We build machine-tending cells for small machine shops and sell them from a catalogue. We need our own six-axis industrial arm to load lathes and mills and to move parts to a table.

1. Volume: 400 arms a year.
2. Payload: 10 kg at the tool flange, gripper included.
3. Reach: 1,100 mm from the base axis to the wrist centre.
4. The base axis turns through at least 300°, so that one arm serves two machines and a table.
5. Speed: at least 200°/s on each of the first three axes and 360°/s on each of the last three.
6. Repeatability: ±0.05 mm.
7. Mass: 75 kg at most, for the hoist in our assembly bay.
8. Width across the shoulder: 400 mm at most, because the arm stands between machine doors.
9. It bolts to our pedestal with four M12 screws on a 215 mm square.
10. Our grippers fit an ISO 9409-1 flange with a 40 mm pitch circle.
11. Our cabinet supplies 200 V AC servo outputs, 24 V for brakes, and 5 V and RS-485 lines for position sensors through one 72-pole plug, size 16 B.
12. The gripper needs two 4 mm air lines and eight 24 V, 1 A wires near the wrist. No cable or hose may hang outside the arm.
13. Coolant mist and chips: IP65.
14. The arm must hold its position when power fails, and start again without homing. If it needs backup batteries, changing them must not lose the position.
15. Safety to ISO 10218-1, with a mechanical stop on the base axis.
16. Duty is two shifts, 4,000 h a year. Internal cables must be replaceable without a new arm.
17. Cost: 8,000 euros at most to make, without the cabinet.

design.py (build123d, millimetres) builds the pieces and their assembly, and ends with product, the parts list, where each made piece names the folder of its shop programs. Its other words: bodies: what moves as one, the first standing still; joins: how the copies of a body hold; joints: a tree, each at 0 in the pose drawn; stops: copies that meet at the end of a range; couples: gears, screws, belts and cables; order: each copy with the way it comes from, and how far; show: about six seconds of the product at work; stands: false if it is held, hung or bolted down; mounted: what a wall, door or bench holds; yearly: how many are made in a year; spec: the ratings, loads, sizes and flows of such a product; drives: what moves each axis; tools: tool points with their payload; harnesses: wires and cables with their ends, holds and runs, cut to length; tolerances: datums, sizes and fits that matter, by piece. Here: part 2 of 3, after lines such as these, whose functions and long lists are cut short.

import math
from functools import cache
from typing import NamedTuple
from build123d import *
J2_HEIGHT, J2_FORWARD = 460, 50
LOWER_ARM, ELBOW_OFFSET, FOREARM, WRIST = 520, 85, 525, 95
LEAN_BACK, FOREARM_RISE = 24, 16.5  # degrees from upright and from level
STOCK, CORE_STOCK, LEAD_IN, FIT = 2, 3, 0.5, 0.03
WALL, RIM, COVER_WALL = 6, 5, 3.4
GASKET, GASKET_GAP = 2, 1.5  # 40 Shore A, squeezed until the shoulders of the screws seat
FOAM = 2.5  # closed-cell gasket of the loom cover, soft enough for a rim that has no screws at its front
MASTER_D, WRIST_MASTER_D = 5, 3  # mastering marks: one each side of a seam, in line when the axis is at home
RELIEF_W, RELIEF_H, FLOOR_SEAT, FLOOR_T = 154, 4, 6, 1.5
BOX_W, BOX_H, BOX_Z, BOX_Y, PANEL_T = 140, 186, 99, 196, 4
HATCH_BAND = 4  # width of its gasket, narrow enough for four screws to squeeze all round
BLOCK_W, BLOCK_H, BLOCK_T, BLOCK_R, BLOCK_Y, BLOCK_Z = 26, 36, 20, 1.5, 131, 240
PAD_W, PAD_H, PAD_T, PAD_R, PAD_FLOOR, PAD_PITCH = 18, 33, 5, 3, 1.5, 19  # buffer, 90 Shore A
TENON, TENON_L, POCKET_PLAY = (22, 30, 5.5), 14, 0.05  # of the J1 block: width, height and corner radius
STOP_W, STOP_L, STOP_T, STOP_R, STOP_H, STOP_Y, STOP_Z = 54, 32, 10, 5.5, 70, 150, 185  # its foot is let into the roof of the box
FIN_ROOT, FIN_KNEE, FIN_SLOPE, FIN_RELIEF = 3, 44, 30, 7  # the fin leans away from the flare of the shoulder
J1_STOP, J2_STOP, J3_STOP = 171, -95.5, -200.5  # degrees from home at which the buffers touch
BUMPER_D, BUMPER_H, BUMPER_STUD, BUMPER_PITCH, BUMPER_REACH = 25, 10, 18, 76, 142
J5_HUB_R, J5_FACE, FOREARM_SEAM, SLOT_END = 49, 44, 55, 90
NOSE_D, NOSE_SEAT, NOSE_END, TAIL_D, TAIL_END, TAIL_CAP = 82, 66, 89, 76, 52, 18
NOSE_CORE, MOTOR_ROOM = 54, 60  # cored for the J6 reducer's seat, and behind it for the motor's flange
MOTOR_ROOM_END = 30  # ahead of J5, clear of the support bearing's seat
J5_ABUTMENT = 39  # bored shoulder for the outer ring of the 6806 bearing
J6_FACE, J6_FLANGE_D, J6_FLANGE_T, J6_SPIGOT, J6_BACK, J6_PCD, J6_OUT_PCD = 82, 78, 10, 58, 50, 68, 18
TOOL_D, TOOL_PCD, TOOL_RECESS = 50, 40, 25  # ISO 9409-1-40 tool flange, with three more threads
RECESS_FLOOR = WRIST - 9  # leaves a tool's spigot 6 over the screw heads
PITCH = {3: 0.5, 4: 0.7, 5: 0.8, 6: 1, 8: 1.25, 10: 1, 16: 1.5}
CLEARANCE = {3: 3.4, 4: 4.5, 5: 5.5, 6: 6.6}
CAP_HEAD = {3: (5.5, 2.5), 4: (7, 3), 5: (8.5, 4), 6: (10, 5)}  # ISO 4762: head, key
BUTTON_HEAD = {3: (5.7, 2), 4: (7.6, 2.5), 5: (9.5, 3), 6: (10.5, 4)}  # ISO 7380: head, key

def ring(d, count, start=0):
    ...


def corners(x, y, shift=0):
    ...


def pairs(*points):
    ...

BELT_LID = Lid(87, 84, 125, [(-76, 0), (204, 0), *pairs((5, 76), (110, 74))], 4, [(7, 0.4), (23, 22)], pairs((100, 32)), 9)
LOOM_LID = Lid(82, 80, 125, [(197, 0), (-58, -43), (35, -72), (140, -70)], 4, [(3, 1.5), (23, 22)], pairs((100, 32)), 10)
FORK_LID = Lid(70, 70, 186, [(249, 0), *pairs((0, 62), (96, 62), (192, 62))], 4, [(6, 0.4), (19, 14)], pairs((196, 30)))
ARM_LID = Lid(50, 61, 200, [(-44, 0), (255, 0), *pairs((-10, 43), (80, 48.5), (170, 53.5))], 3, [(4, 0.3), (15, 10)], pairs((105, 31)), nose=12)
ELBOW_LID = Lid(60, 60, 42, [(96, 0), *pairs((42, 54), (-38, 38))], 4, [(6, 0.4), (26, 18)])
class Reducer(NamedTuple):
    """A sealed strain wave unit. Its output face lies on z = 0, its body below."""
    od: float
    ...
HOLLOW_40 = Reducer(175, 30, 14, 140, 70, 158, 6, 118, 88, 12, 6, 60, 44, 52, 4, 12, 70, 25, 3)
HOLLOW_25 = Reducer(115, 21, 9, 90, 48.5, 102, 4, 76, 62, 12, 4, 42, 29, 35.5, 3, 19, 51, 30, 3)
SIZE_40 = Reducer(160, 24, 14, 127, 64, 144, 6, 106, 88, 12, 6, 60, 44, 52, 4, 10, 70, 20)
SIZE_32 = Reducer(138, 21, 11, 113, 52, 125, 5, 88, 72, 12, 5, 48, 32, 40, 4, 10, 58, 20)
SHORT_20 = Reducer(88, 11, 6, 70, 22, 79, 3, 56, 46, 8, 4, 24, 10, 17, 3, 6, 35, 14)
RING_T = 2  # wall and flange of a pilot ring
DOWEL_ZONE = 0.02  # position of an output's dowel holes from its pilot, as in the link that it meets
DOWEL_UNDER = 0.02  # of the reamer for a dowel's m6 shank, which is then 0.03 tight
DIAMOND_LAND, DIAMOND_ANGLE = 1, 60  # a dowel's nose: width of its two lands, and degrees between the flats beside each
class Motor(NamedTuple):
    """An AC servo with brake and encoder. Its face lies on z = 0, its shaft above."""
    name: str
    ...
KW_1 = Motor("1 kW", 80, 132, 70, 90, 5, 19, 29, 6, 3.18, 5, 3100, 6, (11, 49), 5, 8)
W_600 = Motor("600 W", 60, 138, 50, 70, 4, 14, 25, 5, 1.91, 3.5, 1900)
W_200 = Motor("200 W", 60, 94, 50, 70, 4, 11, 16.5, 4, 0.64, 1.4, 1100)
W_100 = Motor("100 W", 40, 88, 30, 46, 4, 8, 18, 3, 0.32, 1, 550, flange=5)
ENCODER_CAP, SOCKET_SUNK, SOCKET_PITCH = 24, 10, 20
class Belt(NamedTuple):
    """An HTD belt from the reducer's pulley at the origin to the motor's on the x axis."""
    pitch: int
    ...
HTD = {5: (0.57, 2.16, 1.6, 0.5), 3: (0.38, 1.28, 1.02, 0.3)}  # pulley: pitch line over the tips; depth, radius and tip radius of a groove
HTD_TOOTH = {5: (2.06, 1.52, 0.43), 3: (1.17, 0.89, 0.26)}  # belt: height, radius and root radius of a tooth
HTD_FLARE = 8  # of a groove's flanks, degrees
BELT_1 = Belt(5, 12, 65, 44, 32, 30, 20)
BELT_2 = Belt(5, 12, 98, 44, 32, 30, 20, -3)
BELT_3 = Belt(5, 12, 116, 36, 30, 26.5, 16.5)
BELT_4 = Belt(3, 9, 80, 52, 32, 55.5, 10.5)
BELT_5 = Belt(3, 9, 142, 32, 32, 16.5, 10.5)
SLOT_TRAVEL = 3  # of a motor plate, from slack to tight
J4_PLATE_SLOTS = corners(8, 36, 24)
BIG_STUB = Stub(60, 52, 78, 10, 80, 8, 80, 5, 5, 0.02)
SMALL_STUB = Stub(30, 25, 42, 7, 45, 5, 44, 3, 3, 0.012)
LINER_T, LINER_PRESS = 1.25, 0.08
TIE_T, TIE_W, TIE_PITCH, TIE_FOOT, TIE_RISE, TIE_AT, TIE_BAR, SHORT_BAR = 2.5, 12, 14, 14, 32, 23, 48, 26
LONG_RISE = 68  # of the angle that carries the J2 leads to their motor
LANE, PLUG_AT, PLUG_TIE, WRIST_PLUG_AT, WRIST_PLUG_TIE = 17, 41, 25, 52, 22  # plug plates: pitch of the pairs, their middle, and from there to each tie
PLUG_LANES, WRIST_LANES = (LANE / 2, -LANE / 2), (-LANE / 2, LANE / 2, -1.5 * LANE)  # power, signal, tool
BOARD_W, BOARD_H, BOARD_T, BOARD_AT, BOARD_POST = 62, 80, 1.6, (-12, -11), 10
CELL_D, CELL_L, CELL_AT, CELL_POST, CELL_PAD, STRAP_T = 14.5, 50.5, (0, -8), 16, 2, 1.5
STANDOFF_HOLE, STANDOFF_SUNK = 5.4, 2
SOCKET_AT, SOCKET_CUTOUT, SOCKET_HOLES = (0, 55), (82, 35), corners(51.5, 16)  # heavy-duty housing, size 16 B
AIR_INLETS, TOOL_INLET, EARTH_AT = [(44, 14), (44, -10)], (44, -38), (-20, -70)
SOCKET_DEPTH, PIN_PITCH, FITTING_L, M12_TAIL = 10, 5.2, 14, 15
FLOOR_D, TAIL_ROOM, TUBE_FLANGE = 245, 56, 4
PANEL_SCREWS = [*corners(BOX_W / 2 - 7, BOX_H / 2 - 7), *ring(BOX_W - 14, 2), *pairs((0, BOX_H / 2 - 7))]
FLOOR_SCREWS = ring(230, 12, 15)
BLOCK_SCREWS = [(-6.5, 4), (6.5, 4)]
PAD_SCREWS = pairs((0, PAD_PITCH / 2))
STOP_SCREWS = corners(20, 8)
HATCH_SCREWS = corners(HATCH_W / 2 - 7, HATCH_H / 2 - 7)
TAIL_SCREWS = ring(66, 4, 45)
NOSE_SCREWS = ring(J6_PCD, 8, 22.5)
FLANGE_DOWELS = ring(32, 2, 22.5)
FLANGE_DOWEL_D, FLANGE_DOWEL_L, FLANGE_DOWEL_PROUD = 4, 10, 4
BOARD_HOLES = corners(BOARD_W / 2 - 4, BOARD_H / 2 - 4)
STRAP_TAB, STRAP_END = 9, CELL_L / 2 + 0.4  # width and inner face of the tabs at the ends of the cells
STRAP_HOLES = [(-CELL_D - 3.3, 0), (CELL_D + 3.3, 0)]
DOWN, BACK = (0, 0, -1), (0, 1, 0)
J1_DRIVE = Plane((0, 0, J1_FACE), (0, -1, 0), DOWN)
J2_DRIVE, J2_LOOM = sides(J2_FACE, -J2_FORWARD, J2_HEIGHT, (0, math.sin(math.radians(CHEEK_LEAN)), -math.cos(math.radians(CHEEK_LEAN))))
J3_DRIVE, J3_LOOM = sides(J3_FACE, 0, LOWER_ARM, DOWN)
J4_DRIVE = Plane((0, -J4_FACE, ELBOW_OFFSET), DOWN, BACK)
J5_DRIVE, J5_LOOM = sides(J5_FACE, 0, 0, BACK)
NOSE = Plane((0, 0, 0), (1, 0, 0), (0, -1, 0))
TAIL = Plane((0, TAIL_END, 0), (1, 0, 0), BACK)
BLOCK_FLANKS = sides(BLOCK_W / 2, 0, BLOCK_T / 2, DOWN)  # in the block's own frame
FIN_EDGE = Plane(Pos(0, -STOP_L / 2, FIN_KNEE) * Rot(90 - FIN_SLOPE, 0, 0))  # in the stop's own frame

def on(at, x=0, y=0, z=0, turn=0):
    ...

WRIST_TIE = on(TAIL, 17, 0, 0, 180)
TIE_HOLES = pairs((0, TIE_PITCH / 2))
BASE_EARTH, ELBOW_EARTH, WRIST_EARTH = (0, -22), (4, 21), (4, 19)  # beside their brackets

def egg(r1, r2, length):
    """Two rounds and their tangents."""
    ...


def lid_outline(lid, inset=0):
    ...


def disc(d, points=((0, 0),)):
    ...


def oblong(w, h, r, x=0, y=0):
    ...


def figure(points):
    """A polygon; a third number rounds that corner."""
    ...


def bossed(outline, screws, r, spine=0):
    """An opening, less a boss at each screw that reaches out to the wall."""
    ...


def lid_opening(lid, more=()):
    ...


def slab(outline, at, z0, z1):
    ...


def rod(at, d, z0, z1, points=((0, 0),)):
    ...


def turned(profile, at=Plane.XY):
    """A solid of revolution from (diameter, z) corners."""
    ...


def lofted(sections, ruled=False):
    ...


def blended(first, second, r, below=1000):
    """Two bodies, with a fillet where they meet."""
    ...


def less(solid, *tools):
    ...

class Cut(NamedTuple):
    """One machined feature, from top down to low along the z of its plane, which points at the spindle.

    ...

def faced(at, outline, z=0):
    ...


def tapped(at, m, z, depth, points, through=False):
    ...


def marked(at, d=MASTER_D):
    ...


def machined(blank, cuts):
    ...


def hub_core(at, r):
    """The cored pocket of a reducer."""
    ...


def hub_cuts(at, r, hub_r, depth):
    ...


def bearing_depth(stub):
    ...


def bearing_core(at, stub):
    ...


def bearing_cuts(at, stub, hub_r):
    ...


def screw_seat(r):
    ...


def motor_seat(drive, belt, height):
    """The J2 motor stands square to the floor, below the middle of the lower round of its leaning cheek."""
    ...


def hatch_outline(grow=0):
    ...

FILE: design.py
# ---------------------------------------------------------------- wrist housing
@cache
def wrist_skin():
    hub = rod(Plane((0, 0, 0), DOWN, (1, 0, 0)), 2 * J5_HUB_R, -J5_FACE - 1, J5_FACE + 1)
    nose = turned([(0, NOSE_SEAT + STOCK), (NOSE_D, NOSE_SEAT + STOCK), (NOSE_D, 0), (TAIL_D, 0), (TAIL_D, -TAIL_END - STOCK), (0, -TAIL_END - STOCK)], NOSE)
    return blended(hub, nose, 3)


@cache
def wrist_room():
    with BuildPart() as room:
        add(rod(J5_DRIVE, 2 * (J5_HUB_R - RIM), -72, 1 - SHORT_20.length))
        add(turned([(0, NOSE_SEAT + STOCK + 1), (NOSE_CORE, NOSE_SEAT + STOCK + 1), (NOSE_CORE, J6_BACK + 3), (MOTOR_ROOM, J6_BACK + 1), (MOTOR_ROOM, MOTOR_ROOM_END), (TAIL_ROOM, MOTOR_ROOM_END), (TAIL_ROOM, -TAIL_END - STOCK - 1), (0, -TAIL_END - STOCK - 1)], on(NOSE, turn=90)))
        add(rod(J5_DRIVE, 2 * J5_HUB_R - 4, -SHORT_20.length, 0), mode=Mode.SUBTRACT)
        add(slab(oblong(30, 64, 2, -6), WRIST_TIE, -11, STOCK + 2), mode=Mode.SUBTRACT)  # lug for the tie bar and the earth screw
        add([hub_core(J5_DRIVE, SHORT_20), bearing_core(J5_LOOM, SMALL_STUB)])
    return room.part


def wrist_cuts():
    floor = -bearing_depth(SMALL_STUB)
    return [
        *hub_cuts(J5_DRIVE, SHORT_20, J5_HUB_R, 12),
        *bearing_cuts(J5_LOOM, SMALL_STUB, J5_HUB_R),
        Cut("bore", J5_LOOM, J5_ABUTMENT, floor, floor - 4, cored=SMALL_STUB.bearing_d - 2 * CORE_STOCK),
        faced(NOSE, disc(NOSE_D), NOSE_SEAT),
        Cut("seat", NOSE, J6_SPIGOT, NOSE_SEAT, J6_BACK - 1, cored=NOSE_CORE),
        tapped(NOSE, 3, NOSE_SEAT, 8, NOSE_SCREWS),
        faced(TAIL, disc(TAIL_D)),
        tapped(TAIL, 3, 0, 7, TAIL_SCREWS),
        tapped(WRIST_TIE, 4, 0, 7, [*TIE_HOLES, WRIST_EARTH]),
        marked(Plane((4 - J5_FACE, 0, J5_HUB_R)), WRIST_MASTER_D),
    ]


def make_wrist_housing():
    with BuildPart() as casting:
        add(wrist_skin())
        add(wrist_room(), mode=Mode.SUBTRACT)
    return machined(casting.part, wrist_cuts())


# ---------------------------------------------------------------- covers, rim on z = 0
def dome(lid, wall, z0):
    """A cover's outside, or with a wall its inside."""
    (knee, tuck), (height, bevel) = lid.profile
    rows = [(z0, wall, 0), (knee - wall / 2, tuck + wall, 0), (height - wall, bevel + wall * 0.4, lid.nose)]
    with BuildPart() as solid:
        add(lofted([(on(Plane.XY, nose, 0, z), lid_outline(lid._replace(length=lid.length - nose), inset)) for z, inset, nose in rows], ruled=True))
        fillet([e for e in solid.edges() if e.bounding_box().size.Z < 0.01 and e.center().Z > z0 + 0.1], 6 - wall)
        if lid.slope:
            split(bisect_by=Plane(Pos(lid.face_holes[0][0] + 8, 0, height - wall) * Rot(0, lid.slope, 0)), keep=Keep.BOTTOM)
    return solid.part


def cover_casting(lid):
    height, d = lid.profile[-1][0], 2 * lid.m + 4
    posts = -STOCK - 2 if lid is LOOM_LID else height - 13.5
    with BuildPart() as room:
        add(dome(lid, COVER_WALL, -STOCK - 1))
        for x, y in lid.screws:
            out = math.degrees(math.atan2(y, x - min(max(x, 0), lid.length)))
            add(lofted([(on(Plane.XY, x, y, z, out), egg(r, r, 20)) for z, r in ((-STOCK - 2, d / 2 - 0.2), (height, d / 2 + 0.6))]), mode=Mode.SUBTRACT)
        for x, y in lid.face_holes:
            add(turned([(0, posts), (d, posts), (d + 2, height), (0, height)], on(Plane.XY, x, y)), mode=Mode.SUBTRACT)
    return less(dome(lid, 0, -STOCK), room.part)


def face_seat(lid):
    return lid.profile[-1][0] - 0.5


def cover_cuts(lid):
    height = lid.profile[-1][0]
    cuts = [faced(Plane((0, 0, 0), (1, 0, 0), DOWN), lid_outline(lid))]
    for points, seat in [(lid.screws, lid.seat)] + [(lid.face_holes, face_seat(lid))] * (lid is LOOM_LID):
        cuts += [Cut("sink", Plane.XY, 2 * lid.m, height, seat, points), Cut("drill", Plane.XY, CLEARANCE[lid.m + 1], seat, 0, points, through=True)]
    if lid.face_holes and lid is not LOOM_LID:  # for the user's brackets
        cuts += [Cut("sink", Plane.XY, 10, height, face_seat(lid), lid.face_holes), tapped(Plane.XY, 5, face_seat(lid), 7.5, lid.face_holes)]
    return cuts


def cover(lid):
    return machined(cover_casting(lid), cover_cuts(lid))


def make_shoulder_belt_cover():
    return cover(BELT_LID)


def make_shoulder_loom_cover():
    return cover(LOOM_LID)


def make_elbow_cover():
    return cover(FORK_LID)


def make_forearm_cover():
    return cover(ARM_LID)


def make_elbow_cap():
    return cover(ELBOW_LID)


def tail_cap_profile():
    return [(0, TAIL_CAP), (TAIL_D - 10, TAIL_CAP), (TAIL_D, TAIL_CAP - 5), (TAIL_D, 0), (TAIL_ROOM, 0), (TAIL_ROOM, TAIL_CAP - 2.5), (0, TAIL_CAP - 2.5)]


def tail_cap_cuts():
    return [Cut("sink", Plane.XY, 6, TAIL_CAP, ARM_LID.seat, TAIL_SCREWS), Cut("drill", Plane.XY, CLEARANCE[4], ARM_LID.seat, 0, TAIL_SCREWS, through=True)]


def make_wrist_cap():
    return machined(turned(tail_cap_profile()), tail_cap_cuts())


# ---------------------------------------------------------------- gaskets and plates
def pierced(outline, *openings):
    with BuildSketch() as blank:
        add(outline)
        for opening in openings:
            add(opening, mode=Mode.SUBTRACT)
    return blank.sketch


def gasket(outline, opening, screws, m, thickness=GASKET):
    return slab(pierced(outline, opening, disc(m + 1.4, screws)), Plane.XY, 0, thickness)


def lid_gasket(lid, thickness=GASKET):
    return gasket(lid_outline(lid, 0.2), lid_opening(lid), lid.screws, lid.m, thickness)


def make_shoulder_belt_gasket():
    return lid_gasket(BELT_LID)


def make_shoulder_loom_gasket():
    return lid_gasket(LOOM_LID._replace(screws=LOOM_LID.screws + LOOM_LID.face_holes), FOAM)


def make_elbow_gasket():
    return lid_gasket(FORK_LID)


def make_forearm_gasket():
    return lid_gasket(ARM_LID)


def make_elbow_cap_gasket():
    return lid_gasket(ELBOW_LID)


def make_wrist_gasket():
    return gasket(disc(TAIL_D), disc(TAIL_ROOM), TAIL_SCREWS, 3)


def make_floor_gasket():
    return gasket(disc(FLOOR_D), bossed(disc(FLOOR_D - 8), FLOOR_SCREWS, 6), FLOOR_SCREWS, 4)


def make_panel_gasket():
    return gasket(oblong(BOX_W, BOX_H, 8), bossed(oblong(BOX_W - 2 * RIM - 1, BOX_H - 2 * RIM - 1, 5), PANEL_SCREWS, 6), PANEL_SCREWS, 4)


def make_hatch_gasket():
    return gasket(hatch_outline(), bossed(hatch_outline(-HATCH_BAND), HATCH_SCREWS, 6), HATCH_SCREWS, 4)


def make_floor_plate():
    return slab(pierced(disc(FLOOR_D), disc(CLEARANCE[5], FLOOR_SCREWS)), Plane.XY, 0, FLOOR_T)


def moved(points, by):
    return [(x + by[0], y + by[1]) for x, y in points]


def panel_blank():
    return pierced(oblong(BOX_W, BOX_H, 8), oblong(*SOCKET_CUTOUT, 2, *SOCKET_AT), disc(CLEARANCE[5], PANEL_SCREWS))


def panel_cuts():
    posts = Cut("drill", Plane.XY, STANDOFF_HOLE, PANEL_T, 0, moved(BOARD_HOLES, BOARD_AT), through=True)
    return [posts] + [tapped(Plane.XY, m, PANEL_T, PANEL_T, points, True) for m, points in ((4, [*moved(SOCKET_HOLES, SOCKET_AT), EARTH_AT]), (10, AIR_INLETS), (16, [TOOL_INLET]))]


def make_connector_panel():
    return machined(slab(panel_blank(), Plane.XY, 0, PANEL_T), panel_cuts())


def hatch_blank():
    return pierced(hatch_outline(), disc(CLEARANCE[5], HATCH_SCREWS))


def hatch_cuts():  # blind and flat-bottomed, from the inside
    return [Cut("sink", Plane((0, 0, 0), (-1, 0, 0), DOWN), STANDOFF_HOLE, 0, -STANDOFF_SUNK, moved(STRAP_HOLES, CELL_AT))]


def make_battery_hatch():
    return machined(slab(hatch_blank(), Plane.XY, 0, PANEL_T), hatch_cuts())


def plate_blank(motor, slots=None):
    """A motor plate about the motor's axis. Its slots tension the belt."""
    half, (x, y) = motor.frame / 2 + (motor is not KW_1), motor.ears
    if slots:
        far, near, y = min(p[0] for p in slots) - 12, max(p[0] for p in slots) + 8, slots[0][1] + 7
        side = [(half, half, 6), (near, half, 3), (near, y, 5), (far, y, 9)]
    else:
        side = [(half, half, 5), (x + 9, half, 3), (x + 9, y + 7, 6), (-x - 9, y + 7, 6), (-x - 9, half, 3), (-half, half, 5)]
    with BuildSketch() as blank:
        add(figure(side + [(a, -b, r) for a, b, r in side[::-1]]))
        Circle(motor.pilot / 2 - 0.4, mode=Mode.SUBTRACT)
        with Locations(*(slots or corners(*motor.ears))):
            SlotCenterToCenter(SLOT_TRAVEL, CLEARANCE[motor.ear_m], mode=Mode.SUBTRACT)
        if slots:
            with Locations((-BELT_4.centres - 20, 0)):  # open, so that it comes off the loom sideways
                SlotCenterToCenter(52, HOLLOW_25.bore + 3, mode=Mode.SUBTRACT)
    return blank.sketch


def plate_cuts(motor):
    at = Plane((0, 0, 0), (1, 0, 0), DOWN)
    return [Cut("seat", at, motor.pilot, 0, -motor.plate_t, cored=motor.pilot - 0.8, through=True), tapped(at, motor.m, 0, motor.plate_t, ring(motor.pcd, 4, 45), through=True)]


def motor_plate(motor, slots=None):
    return machined(slab(plate_blank(motor, slots), Plane.XY, 0, motor.plate_t), plate_cuts(motor))


def make_large_motor_plate():
    return motor_plate(KW_1)


def make_small_motor_plate():
    return motor_plate(W_200)


def make_j4_motor_plate():
    return motor_plate(W_200, moved(J4_PLATE_SLOTS, (-BELT_4.centres, 0)))


def tie_blank(length):
    """A foot with two holes, and a tongue whose head keeps the cable tie on."""
    side = [(length, 9, 1.5), (length - 4, 9, 1), (length - 4, TIE_W / 2, 1), (6, TIE_W / 2, 2), (6, 13, 3), (-7, 13, 3)]
    return pierced(figure(side + [(x, -y, r) for x, y, r in side[::-1]]), disc(CLEARANCE[4], TIE_HOLES))


def make_tie_bar():
    return slab(tie_blank(TIE_BAR), Plane.XY, 0, TIE_T)


def make_wrist_tie_bar():
    return slab(tie_blank(SHORT_BAR), Plane.XY, 0, TIE_T)


def bent_up(x, width, thickness):
    """A square bend of the sheet that starts at x, with an inner radius of one thickness."""
    with BuildPart() as bend:
        with BuildSketch(Plane.YZ.offset(x)):
            Rectangle(width, thickness, align=(Align.CENTER, Align.MIN))
        revolve(axis=Axis((x, 0, 2 * thickness), (0, -1, 0)), revolution_arc=90)
    return bend.part


def tie_angle(rise):
    bend, outside, length = TIE_FOOT - 2 * TIE_T, 2 * TIE_T, TIE_FOOT + rise
    with BuildPart() as angle:
        add(slab(pierced(tie_blank(TIE_BAR), oblong(80, 40, 1, bend + 40)), Plane.XY, 0, TIE_T))
        add(bent_up(bend, TIE_W, TIE_T))
        add(slab(pierced(tie_blank(length), oblong(80, 40, 1, TIE_FOOT + outside - 40)), Plane((TIE_FOOT, 0, -TIE_FOOT), (0, 0, 1), (-1, 0, 0)), 0, TIE_T))
    return angle.part


def make_tie_angle():
    return tie_angle(TIE_RISE)


def make_long_tie_angle():
    return tie_angle(LONG_RISE)


def plug_plate(outline, ties):
    """Plug pairs lie side by side on it, and are tied to a bridge just behind each housing."""
    with BuildSketch() as blank:
        add(pierced(figure(outline), disc(CLEARANCE[4], TIE_HOLES)))
        with Locations(*sorted({(x, y + side * LANE / 2) for x, y in ties for side in (1, -1)})):
            RectangleRounded(5, 7, 1.5, mode=Mode.SUBTRACT)
    return slab(blank.sketch, Plane.XY, 0, TIE_T)


def make_plug_plate():
    edge = LANE / 2 + 7
    side = [(PLUG_AT + PLUG_TIE + 6, edge, 2), (8, edge, 1), (8, 13, 1), (-7, 13, 3)]
    return plug_plate(side + [(x, -y, r) for x, y, r in side[::-1]], corners(PLUG_TIE, LANE / 2, PLUG_AT))


def make_wrist_plug_plate():
    """Its tongue holds the two wrist leads on the forearm's side of J5."""
    edge, near, far = LANE / 2 + 7, WRIST_PLUG_AT - WRIST_PLUG_TIE, WRIST_PLUG_AT + WRIST_PLUG_TIE
    outline = [(far + 6, edge), (-TIE_BAR, edge), (-TIE_BAR, -edge), (near - 6, -edge), (near - 6, -edge - LANE), (far + 6, -edge - LANE)]
    return plug_plate([(x, y, 2) for x, y in outline], [(x, y) for x in (near, far) for y in WRIST_LANES] + pairs((8 - TIE_BAR, LANE / 2)))


def strap_blank(length):
    quarter = [(CELL_D + 7.5, 7, 3), (STRAP_TAB / 2, 7, 2), (STRAP_TAB / 2, length)]
    half = quarter + [(-x, *rest) for x, *rest in quarter[::-1]]
    return pierced(figure(half + [(x, -y, *r) for x, y, *r in half[::-1]]), disc(CLEARANCE[3], STRAP_HOLES))


def make_cell_strap():
    bend = STRAP_END - STRAP_T
    with BuildPart() as strap:
        add(slab(strap_blank(bend), Plane.XY, 0, STRAP_T))
        with PolarLocations(0, 2, 90):
            add([bent_up(bend, STRAP_TAB, STRAP_T), slab(figure(corners(STRAP_T / 2, STRAP_TAB / 2, STRAP_END + STRAP_T / 2)), Plane.XY, 2 * STRAP_T, CELL_D - 2)])
    return strap.part


def make_cell_pad():
    return slab(oblong(2 * CELL_D - 3, CELL_L - 10, 3), Plane.XY, 0, CELL_PAD)


# ---------------------------------------------------------------- turned and milled pieces
def stub_profile(stub, wall):
    tip, top, pilot, flange = -bearing_depth(stub) - 1, wall + stub.flange, stub.d + 4 - FIT, stub.pcd + 2 * stub.m + 2
    journal = stub.d - 0.02  # g6: this bearing floats, and the stub pulls out by hand
    return [(stub.bore + 1, tip), (journal - 1, tip), (journal, tip + 1), (journal, 1), (pilot - 1, 1), (pilot, 1.5), (pilot, wall), (flange, wall),
            (flange, top - 0.5), (flange - 1, top), (stub.bore + 4, top), (stub.bore, top - 2), (stub.bore, tip + 0.5)]


def stub_holes(stub, wall):
    return [Cut("drill", Plane.XY, CLEARANCE[stub.m], wall + stub.flange, wall, ring(stub.pcd, 4, 45), through=True)]


def make_arm_stub():
    return machined(turned(stub_profile(BIG_STUB, SIZE_40.wall)), stub_holes(BIG_STUB, SIZE_40.wall))


def make_wrist_stub():
    return machined(turned(stub_profile(SMALL_STUB, SHORT_20.wall)), stub_holes(SMALL_STUB, SHORT_20.wall))


def liner_profile(stub, wall):
    """A bush that keeps the twisting loom off the steel of a stub. Both mouths are flared."""
    tip, seat, d, bore = -bearing_depth(stub) - 1.5, wall + stub.flange, stub.bore + LINER_PRESS, stub.bore - 2 * LINER_T
    top, flange = seat + LINER_T, stub.bore + 8
    return [(bore + 1, tip), (d - 0.5, tip), (d, tip + 1), (d, seat - 1.5), (d + 3, seat), (flange, seat), (flange, top - 0.4), (flange - 0.8, top), (bore + 6, top), (bore + 1.8, top - 1.2), (bore, top - 3.5), (bore, tip + 0.8)]


def make_arm_liner():
    return turned(liner_profile(BIG_STUB, SIZE_40.wall))


def make_wrist_liner():
    return turned(liner_profile(SMALL_STUB, SHORT_20.wall))


def pilot_profile(r):
    """A ring that goes through the cheek into the recess of a reducer's output. The output's screws bear on its flange."""
    d, bore, flange, top, tip = r.passage - FIT, r.passage - 2 * RING_T, screw_seat(r) - 1, r.wall + RING_T, -4
    return [(bore, tip), (d - 1.6, tip), (d, tip + 1), (d, r.wall), (flange, r.wall), (flange, top - 0.3), (flange - 0.6, top), (bore + 0.6, top), (bore, top - 0.3)]


def pilot_cuts(r):
    return [Cut("drill", Plane.XY, CLEARANCE[r.out_m], r.wall + RING_T, r.wall, r.output_holes + r.dowels, through=True)]


def pilot_ring(r):
    return machined(turned(pilot_profile(r)), pilot_cuts(r))


def make_j2_pilot_ring():
    return pilot_ring(SIZE_40)


def make_j3_pilot_ring():
    return pilot_ring(SIZE_32)


def make_j5_pilot_ring():
    return pilot_ring(SHORT_20)


def tube_profile(r, belt):
    """The liner of a hollow input shaft, screwed to the back of the reducer."""
    end, back, d, flange = belt.height + belt.face / 2 + r.bore // 3, -r.length - TUBE_FLANGE, r.bore - 1.5, r.shaft + 22
    bore = min(d - 3, 30)
    return [(bore + 1, end), (d - 1, end), (d, end - 0.5), (d, -r.length), (flange, -r.length), (flange, back), (bore + 4, back), (bore, back + 2), (bore, end - 0.5)]


def tube_cuts(r):
    return [Cut("drill", Plane((0, 0, -r.length), (1, 0, 0), DOWN), CLEARANCE[4], TUBE_FLANGE, 0, r.tube_holes, through=True)]


def make_j1_cable_tube():
    return machined(turned(tube_profile(HOLLOW_40, BELT_1)), tube_cuts(HOLLOW_40))


def make_j4_cable_tube():
    return machined(turned(tube_profile(HOLLOW_25, BELT_4)), tube_cuts(HOLLOW_25))


def tips(belt, teeth):
    return 2 * (belt.radius(teeth) - HTD[belt.pitch][0])

def groove_side(belt, teeth):
    """One side of the groove on the x axis: where its round floor, its flank and its tip radius end."""
    _, depth, radius, tip = HTD[belt.pitch]
    along = Vector(1, 0).rotate(Axis.Z, HTD_FLARE)
    across, rim = along.rotate(Axis.Z, 90), tips(belt, teeth) / 2
    foot = Vector(rim - depth + radius, 0) + across * radius
    beside = foot + across * tip
    flank = math.sqrt((rim - tip + 0.02) ** 2 - beside.dot(across) ** 2) - beside.dot(along)
    centre = beside + along * flank
    return foot, foot + along * flank, centre + centre.normalized() * tip


def grooves(belt, teeth):
    (_, _, radius, tip), (foot, knee, lip) = HTD[belt.pitch], groove_side(belt, teeth)
    with BuildSketch() as groove:
        with BuildLine():
            Line(foot, knee)
            RadiusArc(knee, lip, -tip)
            Line(lip, (lip.X + 1, 0))
            mirror(about=Plane.XZ)
            RadiusArc(foot, (foot.X, -foot.Y), -radius)
        make_face()
    with BuildSketch() as gaps:
        with PolarLocations(0, teeth):
            add(groove.sketch)
    return gaps.sketch


def pulley_floor(belt):
    """Height of the face under the screws of a reducer pulley."""
    return {BELT_4: 14, BELT_5: 18}.get(belt, belt.height + belt.face / 2)


def pulley_profile(r, belt):
    d, low, top, floor = tips(belt, belt.driven), belt.height - belt.face / 2, belt.height + belt.face / 2, pulley_floor(belt)
    skirt, neck_d = r.shaft + 3, min(r.shaft + 4, math.floor(d - 2 * HTD[belt.pitch][1] - 0.2))
    inside = [(r.in_pcd + 6, top), (r.in_pcd + 6, floor)] if floor < top else []
    return [(r.shaft + 0.6, -3.5), (skirt, -3.5), *[(skirt, 4), (neck_d, 9)] * (neck_d > skirt), (neck_d, low), (d, low), (d, top), *inside, (r.bore, floor), (r.bore, -1), (r.shaft, -1), (r.shaft, -3.2)]


def pulley_cuts(r, belt):
    return [Cut("drill", Plane.XY, r.in_m + 0.3, pulley_floor(belt), -1, r.input_holes, through=True)]


def reducer_pulley(r, belt):
    with BuildPart() as pulley:
        add(turned(pulley_profile(r, belt)))
        add(slab(grooves(belt, belt.driven), Plane.XY.offset(belt.height), -belt.face / 2, belt.face / 2), mode=Mode.SUBTRACT)
    return machined(pulley.part, pulley_cuts(r, belt))


def make_large_reducer_pulley():
    return reducer_pulley(SIZE_40, BELT_1)


def make_j3_reducer_pulley():
    return reducer_pulley(SIZE_32, BELT_3)


def make_j4_reducer_pulley():
    return reducer_pulley(HOLLOW_25, BELT_4)


def make_j5_reducer_pulley():
    return reducer_pulley(SHORT_20, BELT_5)


def nose_profile():
    back = NOSE_SEAT + J6_FLANGE_T
    return [(J6_SPIGOT + 1, NOSE_END), (J6_FLANGE_D - 3, NOSE_END), (J6_FLANGE_D, NOSE_END - 1.5), (J6_FLANGE_D, back), (J6_SPIGOT + 1, back), (J6_SPIGOT, back + 0.5), (J6_SPIGOT, NOSE_END - 0.5)]


def nose_cuts():
    mark = marked(Plane((0, J6_PCD / 2, NOSE_END)), 2)  # in line with the pin hole of the tool flange
    return [mark, Cut("sink", Plane.XY, 6, NOSE_END, NOSE_END - 3.5, NOSE_SCREWS), Cut("drill", Plane.XY, CLEARANCE[3], NOSE_END - 3.5, NOSE_SEAT + J6_FLANGE_T, NOSE_SCREWS, through=True)]


def make_nose_ring():
    return machined(turned(nose_profile()), nose_cuts())


def flange_profile():
    d, floor, spigot = TOOL_D - 0.02, RECESS_FLOOR, 10 - FIT
    return [(0, floor), (TOOL_RECESS, floor), (TOOL_RECESS, WRIST - 0.5), (TOOL_RECESS + 1, WRIST), (d - 1, WRIST), (d, WRIST - 1), (d, J6_FACE), (spigot, J6_FACE), (spigot, J6_FACE - 2.5), (spigot - 1, J6_FACE - 3), (0, J6_FACE - 3)]


def flange_cuts():
    pin, *threads = ring(TOOL_PCD, 8, 90)
    return [
        tapped(Plane.XY, 6, WRIST, 8, threads),
        Cut("ream", Plane.XY, 6, WRIST, WRIST - 7, [pin]),
        Cut("ream", Plane((0, 0, J6_FACE), (1, 0, 0), DOWN), FLANGE_DOWEL_D - DOWEL_UNDER, 0, FLANGE_DOWEL_PROUD - FLANGE_DOWEL_L - 0.5, [(x, -y) for x, y in FLANGE_DOWELS]),
        Cut("drill", Plane.XY, CLEARANCE[3], RECESS_FLOOR, J6_FACE, ring(J6_OUT_PCD, 6), through=True),
    ]


def make_tool_flange():
    return machined(turned(flange_profile()), flange_cuts())


def block_cuts():
    return [
        Cut("sink", Plane.XY, 10, BLOCK_T, BLOCK_T - 5.5, BLOCK_SCREWS),
        Cut("drill", Plane.XY, CLEARANCE[5], BLOCK_T - 5.5, -TENON_L, BLOCK_SCREWS, through=True),
        *(tapped(at, 3, 0, 5.5, PAD_SCREWS) for at in BLOCK_FLANKS),
    ]


def make_j1_block():
    with BuildPart() as block:
        add(slab(oblong(BLOCK_W, BLOCK_H, BLOCK_R), Plane.XY, 0, BLOCK_T))
        add(slab(oblong(*TENON), Plane.XY, -TENON_L, 0))  # takes the blow into the shoulder
        ends = block.edges().group_by(Axis.Z)
        chamfer(ends[0] + ends[-1], LEAD_IN)
    return machined(block.part, block_cuts())


def stop_fin():
    """The wedge on which the buffers of the J1 block land flat, drawn on past both ends of the foot."""
    a, end = math.radians(180 - J1_STOP), STOP_L / 2 + 2
    side = [(((STOP_Y + y) * math.sin(a) - BLOCK_W / 2 - PAD_T) / math.cos(a), y) for y in (-end, end)]
    return figure(side + [(-x, y) for x, y in side[::-1]])


def stop_blank():
    with BuildPart() as stop:
        add(slab(oblong(2 * STOP_W, 2 * STOP_L, STOP_R), Plane.XY, 0, STOP_T))
        add(slab(stop_fin(), Plane.XY, STOP_T, STOP_H))
        fillet(stop.faces().filter_by(Plane.XY).sort_by(Axis.Z)[1].inner_wires()[0].edges(), FIN_ROOT)
        add(slab(oblong(STOP_W, STOP_L, STOP_R), Plane.XY, 0, STOP_H), mode=Mode.INTERSECT)
        chamfer(stop.edges().group_by(Axis.Z)[0], LEAD_IN)
    return stop.part


def stop_cuts():
    """The cross hole is room for the head of a buffer's lower screw; the upper one passes over the fin's edge."""
    at = Plane((0, BLOCK_Y + BLOCK_T / 2 + 1 - STOP_Y, BLOCK_Z - PAD_PITCH / 2 - STOP_Z), BACK, (1, 0, 0))
    return [Cut("drill", Plane.XY, CLEARANCE[6], STOP_T, 0, STOP_SCREWS, through=True), Cut("drill", at, FIN_RELIEF, 6, -6, through=True)]


def make_j1_stop():
    """In a crash the fin is the fuse: it bends over its root at 340 N m and 16 kN, which block, screws and castings bear,
    and takes the 270 J of the stretched arm at full speed in about 45 degrees of bend. It is then replaced."""
    return machined(stop_blank().split(FIN_EDGE, Keep.BOTTOM), stop_cuts())


def make_buffer_pad():
    with BuildPart() as pad:
        with BuildSketch():
            RectangleRounded(PAD_W, PAD_H, PAD_R)
        extrude(amount=PAD_T, taper=2)
        add([turned([(0, 0), (3.2, 0), (3.2, PAD_FLOOR), (6.2, PAD_FLOOR), (6.5, PAD_T), (0, PAD_T)], on(Plane.XY, *p)) for p in PAD_SCREWS], mode=Mode.SUBTRACT)
    return pad.part


# ---------------------------------------------------------------- bought parts
def hexagon(across):
    return figure(ring(across / math.cos(math.pi / 6), 6))


def make_screw(standard, m, length):
    shank = [(m, 0), (m, 0.12 * m - length), (0.76 * m, -length), (0, -length)]
    if standard == "ISO4762":
        (head, key), high = CAP_HEAD[m], m
        crown = [(head - 0.2 * m, high), (head, 0.9 * high), (head, 0)]
    elif standard == "ISO7380":
        (head, key), high = BUTTON_HEAD[m], 0.55 * m
        crown = [(0.8 * m, high), (0.9 * head, 0.4 * high), (head, 0.15 * high), (head, 0)]
    else:
        key, high, crown = m / 2, 0, []
    return less(turned([(0, high), *crown, *shank]), slab(hexagon(key), Plane.XY, high - 0.45 * m, high))


def make_shoulder_screw(m, shoulder):
    (head, key), tip = CAP_HEAD[m], -shoulder - 1.5 * m
    body = turned([(0, 2.5), (head - 0.6, 2.5), (head, 2.2), (head, 0), (m + 1, 0), (m + 1, -shoulder), (m, -shoulder), (m, tip + 0.4), (m - 0.8, tip), (0, tip)])
    return less(body, slab(hexagon(key), Plane.XY, 0.7, 2.5))


def make_dowel(d, length, proud):
    """A diamond pin. Its round shank is pressed into the link, and its nose bears in a reducer's output along y only."""
    nose, shank, relief, slope = d - FIT, d + 0.01, proud + LEAD_IN, math.tan(math.radians(DIAMOND_ANGLE / 2))
    tip = (math.sqrt(nose**2 - DIAMOND_LAND**2) + DIAMOND_LAND / slope) / 2
    with BuildPart() as pin:
        add(turned([(0, 0), (0.8 * d, 0), (nose, 0.1 * d), (nose, proud), (shank, relief + LEAD_IN), (shank, length - 0.1 * d), (0.8 * d, length), (0, length)]))
        with BuildSketch():
            Circle(d)
            add(figure([(tip * slope, 0), (0, tip), (-tip * slope, 0), (0, -tip)]), mode=Mode.SUBTRACT)
        extrude(amount=relief, mode=Mode.SUBTRACT)
    return pin.part


def make_pull_dowel(d, length):
    return less(make_dowel(d, length, length / 2), rod(Plane.XY, {4: 2.5, 5: 3, 6: 4}[d], length - min(6, length / 3), length))


def make_reducer_housing(r):
    top, room, bore = r.flange - r.seat, r.out_d + 0.8, r.shaft + 0.8
    case = turned([(room, -1), (r.body, -1), (r.body, top), (r.od, top), (r.od, -r.seat), (r.body - FIT, -r.seat), (r.body - FIT, 0.8 - r.length), (r.body - 1.6, -r.length), (bore, -r.length), (bore, 2 - r.seat), (room, 2 - r.seat)])
    liner = [rod(Plane.XY, 4, -r.length, 8 - r.length, r.tube_holes)] * (r in (HOLLOW_40, HOLLOW_25))
    return less(case, rod(Plane.XY, CLEARANCE[r.m], -r.seat, top, r.flange_holes), *liner)


def output_depth(r):
    return r.grip + (2.5 if r is HOLLOW_40 else 1.5)


def make_reducer_output(r):
    bore, low = r.shaft + 0.8, 2.3 - r.seat
    recess, d = r.shaft + 4.5 if r.spigot else r.passage, r.passage - FIT
    mouth = [(recess, r.spigot), (d - 1, r.spigot), (d, r.spigot - 0.5), (d, 0)] if r.spigot else [(recess, -0.5), (recess + 1, 0)]
    plate = turned([*mouth, (r.out_d - 1, 0), (r.out_d, -0.5), (r.out_d, low), (bore, low), (bore, -4.5), (recess, -4.5)])
    return less(plate, rod(Plane.XY, r.out_m, -output_depth(r), 0, r.output_holes + r.dowels))


def make_reducer_input(r):
    d, low = r.shaft - FIT, 1 - r.length
    return less(turned([(r.bore, -1), (d - 0.6, -1), (d, -1.3), (d, low), (r.bore, low)]), rod(Plane.XY, r.in_m, -10, 0, r.input_holes))


def keyed(motor, play=0):
    """The section of a motor shaft with its DIN 6885 key."""
    with BuildSketch() as section:
        Circle(motor.shaft / 2 + play)
        Rectangle(motor.shaft / 2 + 0.4 * motor.key + 10 * play, motor.key + 2 * play, align=(Align.MIN, Align.CENTER))
    return section.sketch


def make_j6_reducer_housing():
    top, d = NOSE_SEAT + J6_FLANGE_T, J6_SPIGOT - FIT
    case = turned([(44.8, J6_FACE - 1), (d, J6_FACE - 1), (d, top), (J6_FLANGE_D, top), (J6_FLANGE_D, NOSE_SEAT), (d, NOSE_SEAT), (d, J6_BACK + 0.5), (d - 1, J6_BACK), (W_100.pilot, J6_BACK), (W_100.pilot, J6_BACK + 9), (44.8, J6_BACK + 9)])
    return less(case, rod(Plane.XY, CLEARANCE[3], NOSE_SEAT, top, NOSE_SCREWS), rod(Plane.XY, 4, J6_BACK, J6_BACK + 8, ring(W_100.pcd, 4, 45)))


def make_j6_reducer_output():
    return less(rod(Plane.XY, 44, J6_FACE - 11, J6_FACE), rod(Plane.XY, FLANGE_DOWEL_D, J6_FACE - FLANGE_DOWEL_PROUD - 0.5, J6_FACE, FLANGE_DOWELS), rod(Plane.XY, 10, J6_FACE - 11, J6_FACE), rod(Plane.XY, 3, J6_FACE - 8, J6_FACE, ring(J6_OUT_PCD, 6)))


def make_j6_wave_generator():
    cam = turned([(0, J6_BACK + 4), (18, J6_BACK + 4), (18, J6_BACK + 9.5), (44, J6_BACK + 9.5), (44, J6_FACE - 11.5), (0, J6_FACE - 11.5)])
    return less(cam, slab(keyed(W_100, 0.005), Plane.XY, J6_BACK, J6_BACK + W_100.shaft_length), rod(Plane.XY, CLEARANCE[3], J6_BACK, J6_FACE))


def octagon(across, corner):
    a, b = across / 2, across / 2 - corner
    return figure([(a, b), (b, a), (-b, a), (-a, b), (-a, -b), (-b, -a), (b, -a), (a, -b)])


def motor_sockets(motor):
    """Power and brake socket, and encoder socket: plug, mouth, and the size of its room."""
    power = ("Mini-Fit 2x3", (14.2, 10, 9.5)) if motor.amps > 3 else ("Micro-Fit 2x3", (10.3, 7.3, 6.5))
    if motor in (W_100, W_600):
        mouths = [Plane((-4, side * 12, -motor.length), (1, 0, 0), DOWN) for side in (1, -1)]
    else:
        mouths = [Plane((motor.frame / 2 - SOCKET_SUNK, side * SOCKET_PITCH / 2, ENCODER_CAP / 2 - motor.length), BACK, (1, 0, 0)) for side in (1, -1)]
    return [(power[0], mouths[0], power[1]), ("CLIK-Mate 7", mouths[1], (12.9, 5.9, 4.5))]


def make_motor_case(motor):
    flange, back, corner = motor.flange, ENCODER_CAP - motor.length, 18 if motor is KW_1 else 13
    with BuildPart() as case:
        add(slab(octagon(motor.frame, 2 if motor is W_100 else 3), Plane.XY, -flange, 0))
        add(rod(Plane.XY, motor.pilot - FIT, 0, 2.5))
        add(slab(octagon(motor.frame, corner), Plane.XY, -motor.length if motor is W_100 else back, -flange))
        if motor is not W_100:
            add(slab(oblong(motor.frame - 2 * SOCKET_SUNK, motor.frame - 10, 6), Plane.XY, -motor.length, back))
        add(slab(pierced(disc(2 * motor.frame), octagon(motor.frame - 1, corner)), Plane.XY, back + 26, back + 27), mode=Mode.SUBTRACT)  # joint of the brake
        add(rod(Plane.XY, CLEARANCE[motor.m], -flange, 0, ring(motor.pcd, 4, 45)), mode=Mode.SUBTRACT)
        add(rod(Plane.XY, CAP_HEAD[motor.m][0] + 1.5, -motor.length, -flange, ring(motor.pcd, 4, 45)), mode=Mode.SUBTRACT)
        add(rod(Plane.XY, motor.shaft + 0.1, -40.1, 3), mode=Mode.SUBTRACT)
        for _, mouth, (w, h, depth) in motor_sockets(motor):
            add(slab(figure(corners(w / 2, h / 2)), mouth, -depth, 0), mode=Mode.SUBTRACT)
    return case.part


def make_motor_shaft(motor):
    with BuildPart() as shaft:
        add(rod(Plane.XY, motor.shaft, -40, motor.shaft_length))
        add(slab(keyed(motor), Plane.XY, 5, motor.shaft_length - 1))
        if motor is W_100:
            add(rod(Plane.XY, 3, motor.shaft_length - 7, motor.shaft_length), mode=Mode.SUBTRACT)
    return shaft.part


def pulley_flange(belt):
    return {5: 1.5, 3: 0.8}[belt.pitch]


SET_SCREW = Plane((0, 0, 0), (0, 0, 1), (-1, 0, 0))


def make_motor_pulley(motor, belt):
    d, half, flange = tips(belt, belt.driver), belt.face / 2, pulley_flange(belt)
    with BuildPart() as pulley:
        add(slab(pierced(disc(d), grooves(belt, belt.driver)), Plane.XY, -half, half))
        add([rod(Plane.XY, d + belt.pitch + 1, z, z + flange) for z in (half, -half - flange)])
        add([slab(keyed(motor, 0.005), Plane.XY, -10, 10), rod(SET_SCREW, 4, 0, d)], mode=Mode.SUBTRACT)
    return pulley.part


def belt_point(belt, s, h=0):
    """The point s along the pitch line from where it leaves the reducer's pulley, and h outside it."""
    r1, r2, c = belt.radius(belt.driven), belt.radius(belt.driver), belt.centres
    a = math.asin((r1 - r2) / c)
    run, wrap = c * math.cos(a), r2 * (math.pi - 2 * a)
    if s < run:
        return (r1 + h) * math.sin(a) + s * math.cos(a), (r1 + h) * math.cos(a) - s * math.sin(a)
    if s < run + wrap:
        t = math.pi / 2 - a - (s - run) / r2
        return c + (r2 + h) * math.cos(t), (r2 + h) * math.sin(t)
    s -= run + wrap
    if s < run:
        return c + (r2 + h) * math.sin(a) - s * math.cos(a), -(r2 + h) * math.cos(a) - s * math.sin(a)
    t = a - math.pi / 2 - (s - run) / r1
    return (r1 + h) * math.cos(t), (r1 + h) * math.sin(t)


def belt_phases(belt):
    """The angles at which a tooth lies in the reducer's and in the motor's pulley."""
    teeth = [belt_point(belt, (k + 0.5) * belt.pitch) for k in range(belt.teeth)]
    (x1, y1), (x2, y2) = min(teeth), max(teeth)
    return math.degrees(math.atan2(-y1, -x1)), math.degrees(math.atan2(y2, x2 - belt.centres))


def make_belt(belt):
    land, (height, r, root) = HTD[belt.pitch][0], HTD_TOOTH[belt.pitch]
    half = [(r * math.sin(a), height - r + r * math.cos(a)) for a in map(math.radians, (20, 60))] + [(r, root), (r + root, 0)]  # chords of the round tooth
    tooth = [(-u, -land - h) for u, h in half[::-1]] + [(u, -land - h) for u, h in half]
    inside = [belt_point(belt, (k + 0.5) * belt.pitch + u, h) for k in range(belt.teeth) for u, h in tooth]
    back = belt.pitch / 4
    return slab(pierced(egg(belt.radius(belt.driven) + back, belt.radius(belt.driver) + back, belt.centres), figure(inside)), Plane.XY, -belt.width / 2, belt.width / 2)


def bearing_ring(stub, d, play):
    middle, w, half = (stub.d + stub.bearing_d) / 2 + play, stub.bearing_w, 1.5 + play / 2
    return turned([(d, 0), (middle, 0), (middle, w / 2 - half), (middle + 3, w / 2 - half), (middle + 3, w / 2 + half), (middle, w / 2 + half), (middle, w), (d, w)])


def make_bearing_outer(stub):
    return bearing_ring(stub, stub.bearing_d, 0.05)


def make_bearing_inner(stub):
    return bearing_ring(stub, stub.d, -0.05)


def make_lip_seal(d, od, w):
    return turned([(od + 0.2, 0), (od + 0.2, w), (od - 2, w), (od - 2, 1), (d + 4, 1), (d + 2.5, 0.85 * w), (d - 0.4, 0.8 * w), (d - 0.4, 0.6 * w), (d + 2, 0)])


def make_standoff(length):
    return less(rod(Plane.XY, STANDOFF_HOLE + 0.02, 0, length), rod(Plane.XY, 3, length - 6.5, length))


def make_cell():
    return turned([(0, 0), (CELL_D - 1, 0), (CELL_D, 0.5), (CELL_D, CELL_L - 0.5), (CELL_D - 1, CELL_L), (0, CELL_L)])


def make_air_fitting():
    with BuildPart() as fitting:
        add(slab(hexagon(14), Plane.XY, 0, 5))
        add(turned([(0, 8), (11, 8), (11, 0), (10, 0), (10, -10), (8.6, -10), (8.6, -FITTING_L), (0, -FITTING_L)]))
        add(rod(Plane.XY, 4, -FITTING_L, 8), mode=Mode.SUBTRACT)
    return fitting.part


def make_bumper():
    return turned([(0, BUMPER_H), (BUMPER_D - 6, BUMPER_H), (BUMPER_D - 3.5, BUMPER_H - 1.2), (BUMPER_D, 0), (6, 0), (6, 0.6 - BUMPER_STUD), (4.8, -BUMPER_STUD), (0, -BUMPER_STUD)])


def make_m12_connector(male):
    """IEC 61076-2-101, eight poles, A-coded, for an M16 x 1.5 hole."""
    poles = [*ring(5.5, 7), (0, 0)]
    with BuildPart() as connector:
        add(turned([(0, 4), (19.2, 4), (20, 3.6), (20, 0), (16, 0), (16, -M12_TAIL), (0, -M12_TAIL)]))
        if male:
            add([slab(pierced(disc(12), disc(8.6)), Plane.XY, 4, 13), rod(Plane.XY, 0.8, 4, 11, poles)])
        else:
            add([slab(pierced(disc(12), disc(8.4)), Plane.XY, -5, 4), rod(Plane.XY, 1, -3, 4, poles)], mode=Mode.SUBTRACT)
    return connector.part


def make_socket():
    (w, h), (x, y) = SOCKET_CUTOUT, SOCKET_HOLES[0]
    with BuildPart() as housing:
        add(slab(pierced(oblong(2 * x + 10, 2 * y + 11, 4), disc(CLEARANCE[4], SOCKET_HOLES)), Plane.XY, 0, 4))
        add(slab(oblong(w + 11, h + 8, 5), Plane.XY, 4, 29))
        add(slab(oblong(w - 4, h - 1, 3), Plane.XY, -SOCKET_DEPTH, 0))
        add(slab(oblong(w + 2, h + 1, 3), Plane.XY, 20, 29), mode=Mode.SUBTRACT)
        add(rod(Plane.XY, 1.6, 20, 27, [((i - 5.5) * PIN_PITCH, (k - 2.5) * PIN_PITCH) for i in range(12) for k in range(6)]))
        for side in (1, -1):  # locking pegs
            add(rod(Plane((0, 0, 14), (1, 0, 0), (0, side, 0)), 6, h / 2, h / 2 + 9, [(-24, 0), (24, 0)]))
    return housing.part


def make_battery_board():
    return slab(pierced(figure(corners(BOARD_W / 2, BOARD_H / 2)), disc(3.2, BOARD_HOLES)), Plane.XY, 0, BOARD_T)


# ---------------------------------------------------------------- where each copy lies, in the order of assembly
LINK = {"base": Location(), "shoulder": Location(), "lower arm": Pos(0, -J2_FORWARD, J2_HEIGHT) * Rot(-LEAN_BACK, 0, 0)}
LINK["elbow"] = LINK["lower arm"] * Pos(0, 0, LOWER_ARM) * Rot(LEAN_BACK - FOREARM_RISE, 0, 0)
LINK["forearm"] = LINK["wrist"] = LINK["flange"] = LINK["elbow"] * Pos(0, -FOREARM, ELBOW_OFFSET)


def world(link, at):
    return Plane(LINK[link] * at.location)


def flipped(at):
    return Plane(at.origin, at.x_dir, -at.z_dir)


class Drive(NamedTuple):
    name: str
    parent: str
    child: str
    at: Plane  # the reducer's output face
    reducer: Reducer
    unit: str
    ratio: int
    rated: float
    peak: float
    speed: float
    limits: tuple  # from the home pose
    pose: float
    motor: Motor
    belt: Belt
    pulley: str
    socket_turn: float
    grams: float


# The gears of J1 and J2 bear 268 and 345 N m without end and 4000 rpm; at full speed their inputs turn 3380 and 3700 rpm
J1 = Drive("J1", "base", "shoulder", J1_DRIVE, HOLLOW_40, "high-torque hollow unit 40", 80, 265, 568, 250, (-170, 170), 0, KW_1, BELT_1, "Large", 180, 7400)
J2 = Drive("J2", "shoulder", "lower arm", J2_DRIVE, SIZE_40, "high-torque unit 40", 100, 320, 617, 220, (-95, 120), -LEAN_BACK, KW_1, BELT_2, "Large", 90, 5600)
J3 = Drive("J3", "lower arm", "elbow", world("lower arm", J3_DRIVE), SIZE_32, "hollow unit 32", 100, 137, 333, 280, (-200, 65), LEAN_BACK - FOREARM_RISE, W_600, BELT_3, "J3", 0, 3500)
J4 = Drive("J4", "elbow", "forearm", world("elbow", J4_DRIVE), HOLLOW_25, "hollow unit 25", 50, 34, 74, 420, (-190, 190), 0, W_200, BELT_4, "J4", 180, 2050)
J5 = Drive("J5", "forearm", "wrist", world("forearm", J5_DRIVE), SHORT_20, "short unit 20", 80, 24, 51, 420, (-125, 125), 0, W_200, BELT_5, "J5", -90, 700)
J6 = Drive("J6", "wrist", "flange", world("wrist", NOSE), None, "unit 17", 50, 11, 33, 700, (-360, 360), 0, W_100, None, "", 0, 650)
DRIVES = [J1, J2, J3, J4, J5, J6]  # the limits are the controller's; buffers stand just past both of J1 and the rear ones of J2 and J3

PLACES, PIECES, BODIES, JOINS = {}, {}, {"base": []}, []
WHITE = "#f3f3f3 paint"


def made(material, finish, *names):
    PIECES.update({name: {"folder": name.lower().replace(" ", "_"), "material": material, "finish": finish} for name in names})


def bought(name, sold_as, material, finish, grams, **more):
    PIECES[name] = {"bought": sold_as, "material": material, "finish": finish, "grams": round(grams, 1), **more}
    return name


def threads(m, points, z0, z1, male=False):
    return [{"male": male, "d": m, "pitch": PITCH[m], "from": [x, y, z0], "to": [x, y, z1]} for x, y in points]


# The castings are heat treated to T6 before machining, which has no step of its own
made("aluminium A356", WHITE, "Base", "Shoulder", "Lower arm", "Elbow housing", "Forearm", "Wrist housing", "Shoulder belt cover", "Shoulder loom cover", "Elbow cover", "Forearm cover", "Elbow cap")
made("aluminium 6061-T6", WHITE, "Wrist cap")
made("aluminium 6061-T6", "anodised aluminium", "Large reducer pulley", "J3 reducer pulley", "J4 reducer pulley", "J5 reducer pulley")
made("aluminium 6061-T6", "black anodised aluminium", "Nose ring")
made("aluminium 5052-H32", WHITE, "Connector panel", "Battery hatch")
made("steel C45", "blackened steel", "Tool flange", "Arm stub", "Wrist stub", "J2 pilot ring", "J3 pilot ring", "J5 pilot ring")
made("mild steel S235", WHITE, "J1 block", "J1 stop")
made("mild steel S235", "zinc steel", "Large motor plate", "Small motor plate", "J4 motor plate", "Tie bar", "Wrist tie bar", "Tie angle", "Long tie angle", "Plug plate", "Wrist plug plate")
made("steel DC01", "zinc steel", "Floor plate", "Cell strap")
made("acetal (POM)", "white plastic", "J1 cable tube", "J4 cable tube", "Arm liner", "Wrist liner")
made("rubber NBR", "light grey rubber", "Shoulder belt gasket", "Elbow gasket", "Forearm gasket", "Elbow cap gasket", "Wrist gasket", "Floor gasket", "Panel gasket", "Hatch gasket", "Cell pad", "Buffer pad")
made("foam", "light grey rubber", "Shoulder loom gasket")
made("FR4", "green plastic", "Battery board")


def lay(piece, body, *planes):
    """Adds copies of a piece to a body, and gives their names."""
    places = PLACES.setdefault(piece, [])
    names = [f"{piece}-{len(places) + k + 1}" for k in range(len(planes))]
    places += [at.location for at in planes]
    BODIES.setdefault(body, []).extend(names)
    return names


def put(names, way=None, travel=0):
    return [{"put": names, **({"from": list(way), "travel": travel} if travel else {})}]


def group(name, steps, way, travel):
    return [{"group": name, "steps": steps}, *put(["@" + name], way, travel)]


def into_fork(name, steps, way, travel):
    """A link slides in 1 off the sealant of its drive cheek, and is then drawn against it."""
    return [{"group": name, "steps": steps}, {"put": ["@" + name], "path": [[-1, 0, 0], list(way * travel)]}]


def screw_in(body, at, z, points, m, length, standard="ISO4762", travel=120, black=False):
    """Every screw goes in with thread locker, which also seals the threads that pass through a wall."""
    name = {"ISO4762": "Black screw" if black else "Cap screw", "ISO7380": "Button screw", "ISO4026": "Set screw"}[standard] + f" M{m}x{length}"
    PIECES[name] = {"bought": f"{standard} M{m}x{length}", "finish": "blackened steel" if black else "zinc steel"}
    return put(lay(name, body, *(on(at, x, y, z) for x, y in points)), at.z_dir, travel)


def screw_down(body, rim, seat, points, m):
    """Shoulder screws, which seat on the rim and so limit the squeeze of its gasket."""
    shoulder = GASKET_GAP + seat
    name = bought(f"Shoulder screw M{m}x{shoulder:g}", f"low head shoulder screw, shoulder {m + 1} x {shoulder:g}, thread M{m} x {1.5 * m:g}", "stainless steel", "zinc steel",
                  0.0062 * (m + 1) ** 2 * (shoulder + 8), threads=threads(m, [(0, 0)], -shoulder, -shoulder - 1.5 * m, True))
    return put(lay(name, body, *(on(rim, x, y, shoulder) for x, y in points)), rim.z_dir, 50)


def reducer_name(j):
    return f"strain wave reducer, {j.unit}, {j.ratio} to 1, with crossed roller bearing, H7 holes of the output true to {DOWEL_ZONE}"


def fit_reducer(j, hub):
    """The reducer goes into the link that it moves, with flange sealant on both of its mounting faces."""
    r, hub = j.reducer, world(j.child, hub)
    lined = j in (J1, J4)
    housing = bought(f"{j.name} reducer housing", reducer_name(j), "alloy steel", "grey steel", 0.75 * j.grams, threads=threads(4, r.tube_holes * lined, -r.length, 8 - r.length))
    output = bought(f"{j.name} reducer output", reducer_name(j), "bearing steel", "bright steel", 0.14 * j.grams, threads=threads(r.out_m, r.output_holes, 0, -output_depth(r)))
    shaft = bought(f"{j.name} reducer input", reducer_name(j), "alloy steel", "bright steel", 0.11 * j.grams, threads=threads(r.in_m, r.input_holes, -1, -10))
    steps = put(lay(housing, j.child, hub) + lay(output, j.parent, j.at) + lay(shaft, f"{j.name} input", on(j.at, turn=j.belt.swing + belt_phases(j.belt)[0])))
    if lined:
        back = flipped(hub.offset(-r.length - TUBE_FLANGE))
        steps += put(lay(f"{j.name} cable tube", j.child, hub), back.z_dir, 140) + screw_in(j.child, back, 0, r.tube_holes, 4, 10, "ISO7380")
    return group(f"{j.name} reducer", steps, hub.z_dir, 160) + screw_in(j.child, hub, r.flange - r.seat, r.flange_holes, r.m, {14: 25, 11: 20, 9: 16, 6: 12}[r.flange])


def lay_dowels(name, body, holder, at, z, points):
    """The pilot alone centres an output: its dowels are turned so that their lands bear along the bolt circle."""
    dowels = lay(name, body, *(on(at, x, y, z, math.degrees(math.atan2(y, x))) for x, y in points))
    JOINS.extend([dowel, holder, "press"] for dowel in dowels)
    return dowels


def fit_output(j, casting):
    """Its output is centred, pinned and screwed to the link before, and its input gets a pulley."""
    r, at, body = j.reducer, j.at, f"{j.name} input"
    name = bought(f"Pull dowel {r.out_m}x{2 * r.grip}", f"hardened dowel pin with pulling thread, {r.out_m} m6 x {2 * r.grip}, diamond nose {r.out_m - FIT:g}", "steel", "ground steel", 0.011 * r.out_m**2 * r.grip)
    dowels = lay_dowels(name, j.parent, casting, at, -r.grip, r.dowels)
    wheel, floor = on(at, turn=j.belt.swing + belt_phases(j.belt)[0]), pulley_floor(j.belt)
    pilot = [] if r.spigot else put(lay(f"{j.name} pilot ring", j.parent, at), at.z_dir, 60)
    return [
        *pilot,
        *put(dowels, at.z_dir, 240),
        *screw_in(j.parent, at, r.wall + RING_T * bool(pilot), r.output_holes, r.out_m, r.out_l, "ISO7380" if j is J5 else "ISO4762", 240),
        *put(lay(f"{j.pulley} reducer pulley", body, wheel), at.z_dir, 240),
        *screw_in(body, wheel, floor, r.input_holes, r.in_m, 5 * math.ceil((floor + 6) / 5), travel=240),
    ]


def lay_motor(j, face, shaft):
    m = j.motor
    sold_as = f"AC servo motor {m.name}, {m.frame} frame, keyed shaft {m.shaft} x {m.shaft_length} to order, 200 V {m.amps} A, {m.torque} N m, 6500 rpm, with 24 V brake and absolute encoder"
    turning = 0.0062 * m.shaft**2 * (m.shaft_length + 40)
    case = bought(f"Servo {m.name} case", sold_as, "steel", "black paint", m.grams - turning)
    rotor = bought(f"Servo {m.name} shaft", sold_as, "steel", "bright steel", turning, threads=threads(3, [(0, 0)] * (j is J6), m.shaft_length, m.shaft_length - 7))
    MOTORS[j.name] = (lay(case, j.parent, face) + lay(rotor, f"{j.name} rotor", shaft), face)
    return put(MOTORS[j.name][0])


MOTORS, BELTS, TIES, EARTHS = {}, {}, {}, {}


def fit_motor(j, plate):
    """Motor, plate and pulley go in as one. On J1 and J4 the motor faces the reducer."""
    m, belt, rotor, facing = j.motor, j.belt, f"{j.name} rotor", j in (J1, J4)
    turn = flipped if facing else lambda at: at
    line, height = on(j.at, turn=belt.swing), belt.height + belt.overhang * (1 if facing else -1)
    face, shaft = turn(motor_seat(j.at, belt, height)), turn(on(line, belt.centres, 0, height, belt_phases(belt)[1]))
    wheel = shaft.offset(belt.overhang)
    pulley = bought(f"Motor pulley {belt.pitch}M {belt.driver}T", f"timing pulley HTD {belt.pitch}M, {belt.driver} teeth, flanged, bore {m.shaft} with keyway", "aluminium", "aluminium",
                    0.0022 * tips(belt, belt.driver) ** 2 * belt.face, threads=[{"male": False, "d": 4, "pitch": 0.7, "from": [-m.shaft / 2, 0, 0], "to": [-m.shaft / 2 - 7, 0, 0]}])
    band = bought(f"{j.name} belt", f"timing belt HTD {belt.teeth * belt.pitch}-{belt.pitch}M-{belt.width}, endless", "rubber", "black rubber", 0.0007 * belt.teeth * belt.pitch**2 * belt.width, flexible=True)
    BELTS[j.name] = lay(pulley, rotor, wheel) + lay(band, j.parent, line.offset(belt.height))
    steps = [
        *lay_motor(j, on(face, turn=j.socket_turn), shaft),
        *put(lay(plate, j.parent, face), face.z_dir, 50),
        *screw_in(j.parent, flipped(face), m.flange, ring(m.pcd, 4, 45), m.m, m.flange + m.plate_t, travel=160),
        *put(BELTS[j.name][:1], face.z_dir, 50),
        *screw_in(rotor, Plane(wheel.location * SET_SCREW.location), m.shaft / 2 + 6, [(0, 0)], 4, 6, "ISO4026", 60),
    ]
    slots = moved(J4_PLATE_SLOTS, (-belt.centres, 0)) if j is J4 else corners(*m.ears)
    return [
        {"group": f"{j.name} motor", "steps": steps},
        {"put": [f"@{j.name} motor"], "path": [list(j.at.x_dir * -3.5)] * (j is J1) + [list(j.at.z_dir * 220)]},
        # The endless belt is slipped on slack; on J1 and J4 it hangs on the reducer's pulley while the motor is hooked in
        {"put": BELTS[j.name][1:], "in_place": "wound"},
        *screw_in(j.parent, turn(face), 0 if facing else m.plate_t, slots, m.ear_m, 14 if m is KW_1 else 12, travel=200),
    ]


def fit_bearing(j, hub, stub, casting):
    hub, size = world(j.child, hub), f"{stub.d} x {stub.bearing_d} x {stub.bearing_w}"
    rings = [lay(bought(f"Bearing {stub.d} {part} ring", f"thin section ball bearing {size}, sealed", "bearing steel", "ground steel", stub.d**2 / 70), body, hub.offset(-bearing_depth(stub)))[0] for part, body in (("outer", j.child), ("inner", j.parent))]
    seal = lay(bought(f"Lip seal {stub.d}", f"rotary shaft seal {stub.d} x {stub.seal_d} x {stub.seal_w}, NBR", "rubber", "black rubber", stub.d * stub.seal_w / 14), j.child, flipped(hub.offset(-1.5)))
    JOINS.extend([name, casting, "press"] for name in (rings[0], *seal))  # the ring also has retaining compound for when the casting is warm
    return put(rings, hub.z_dir, 60) + put(seal, hub.z_dir, 60)
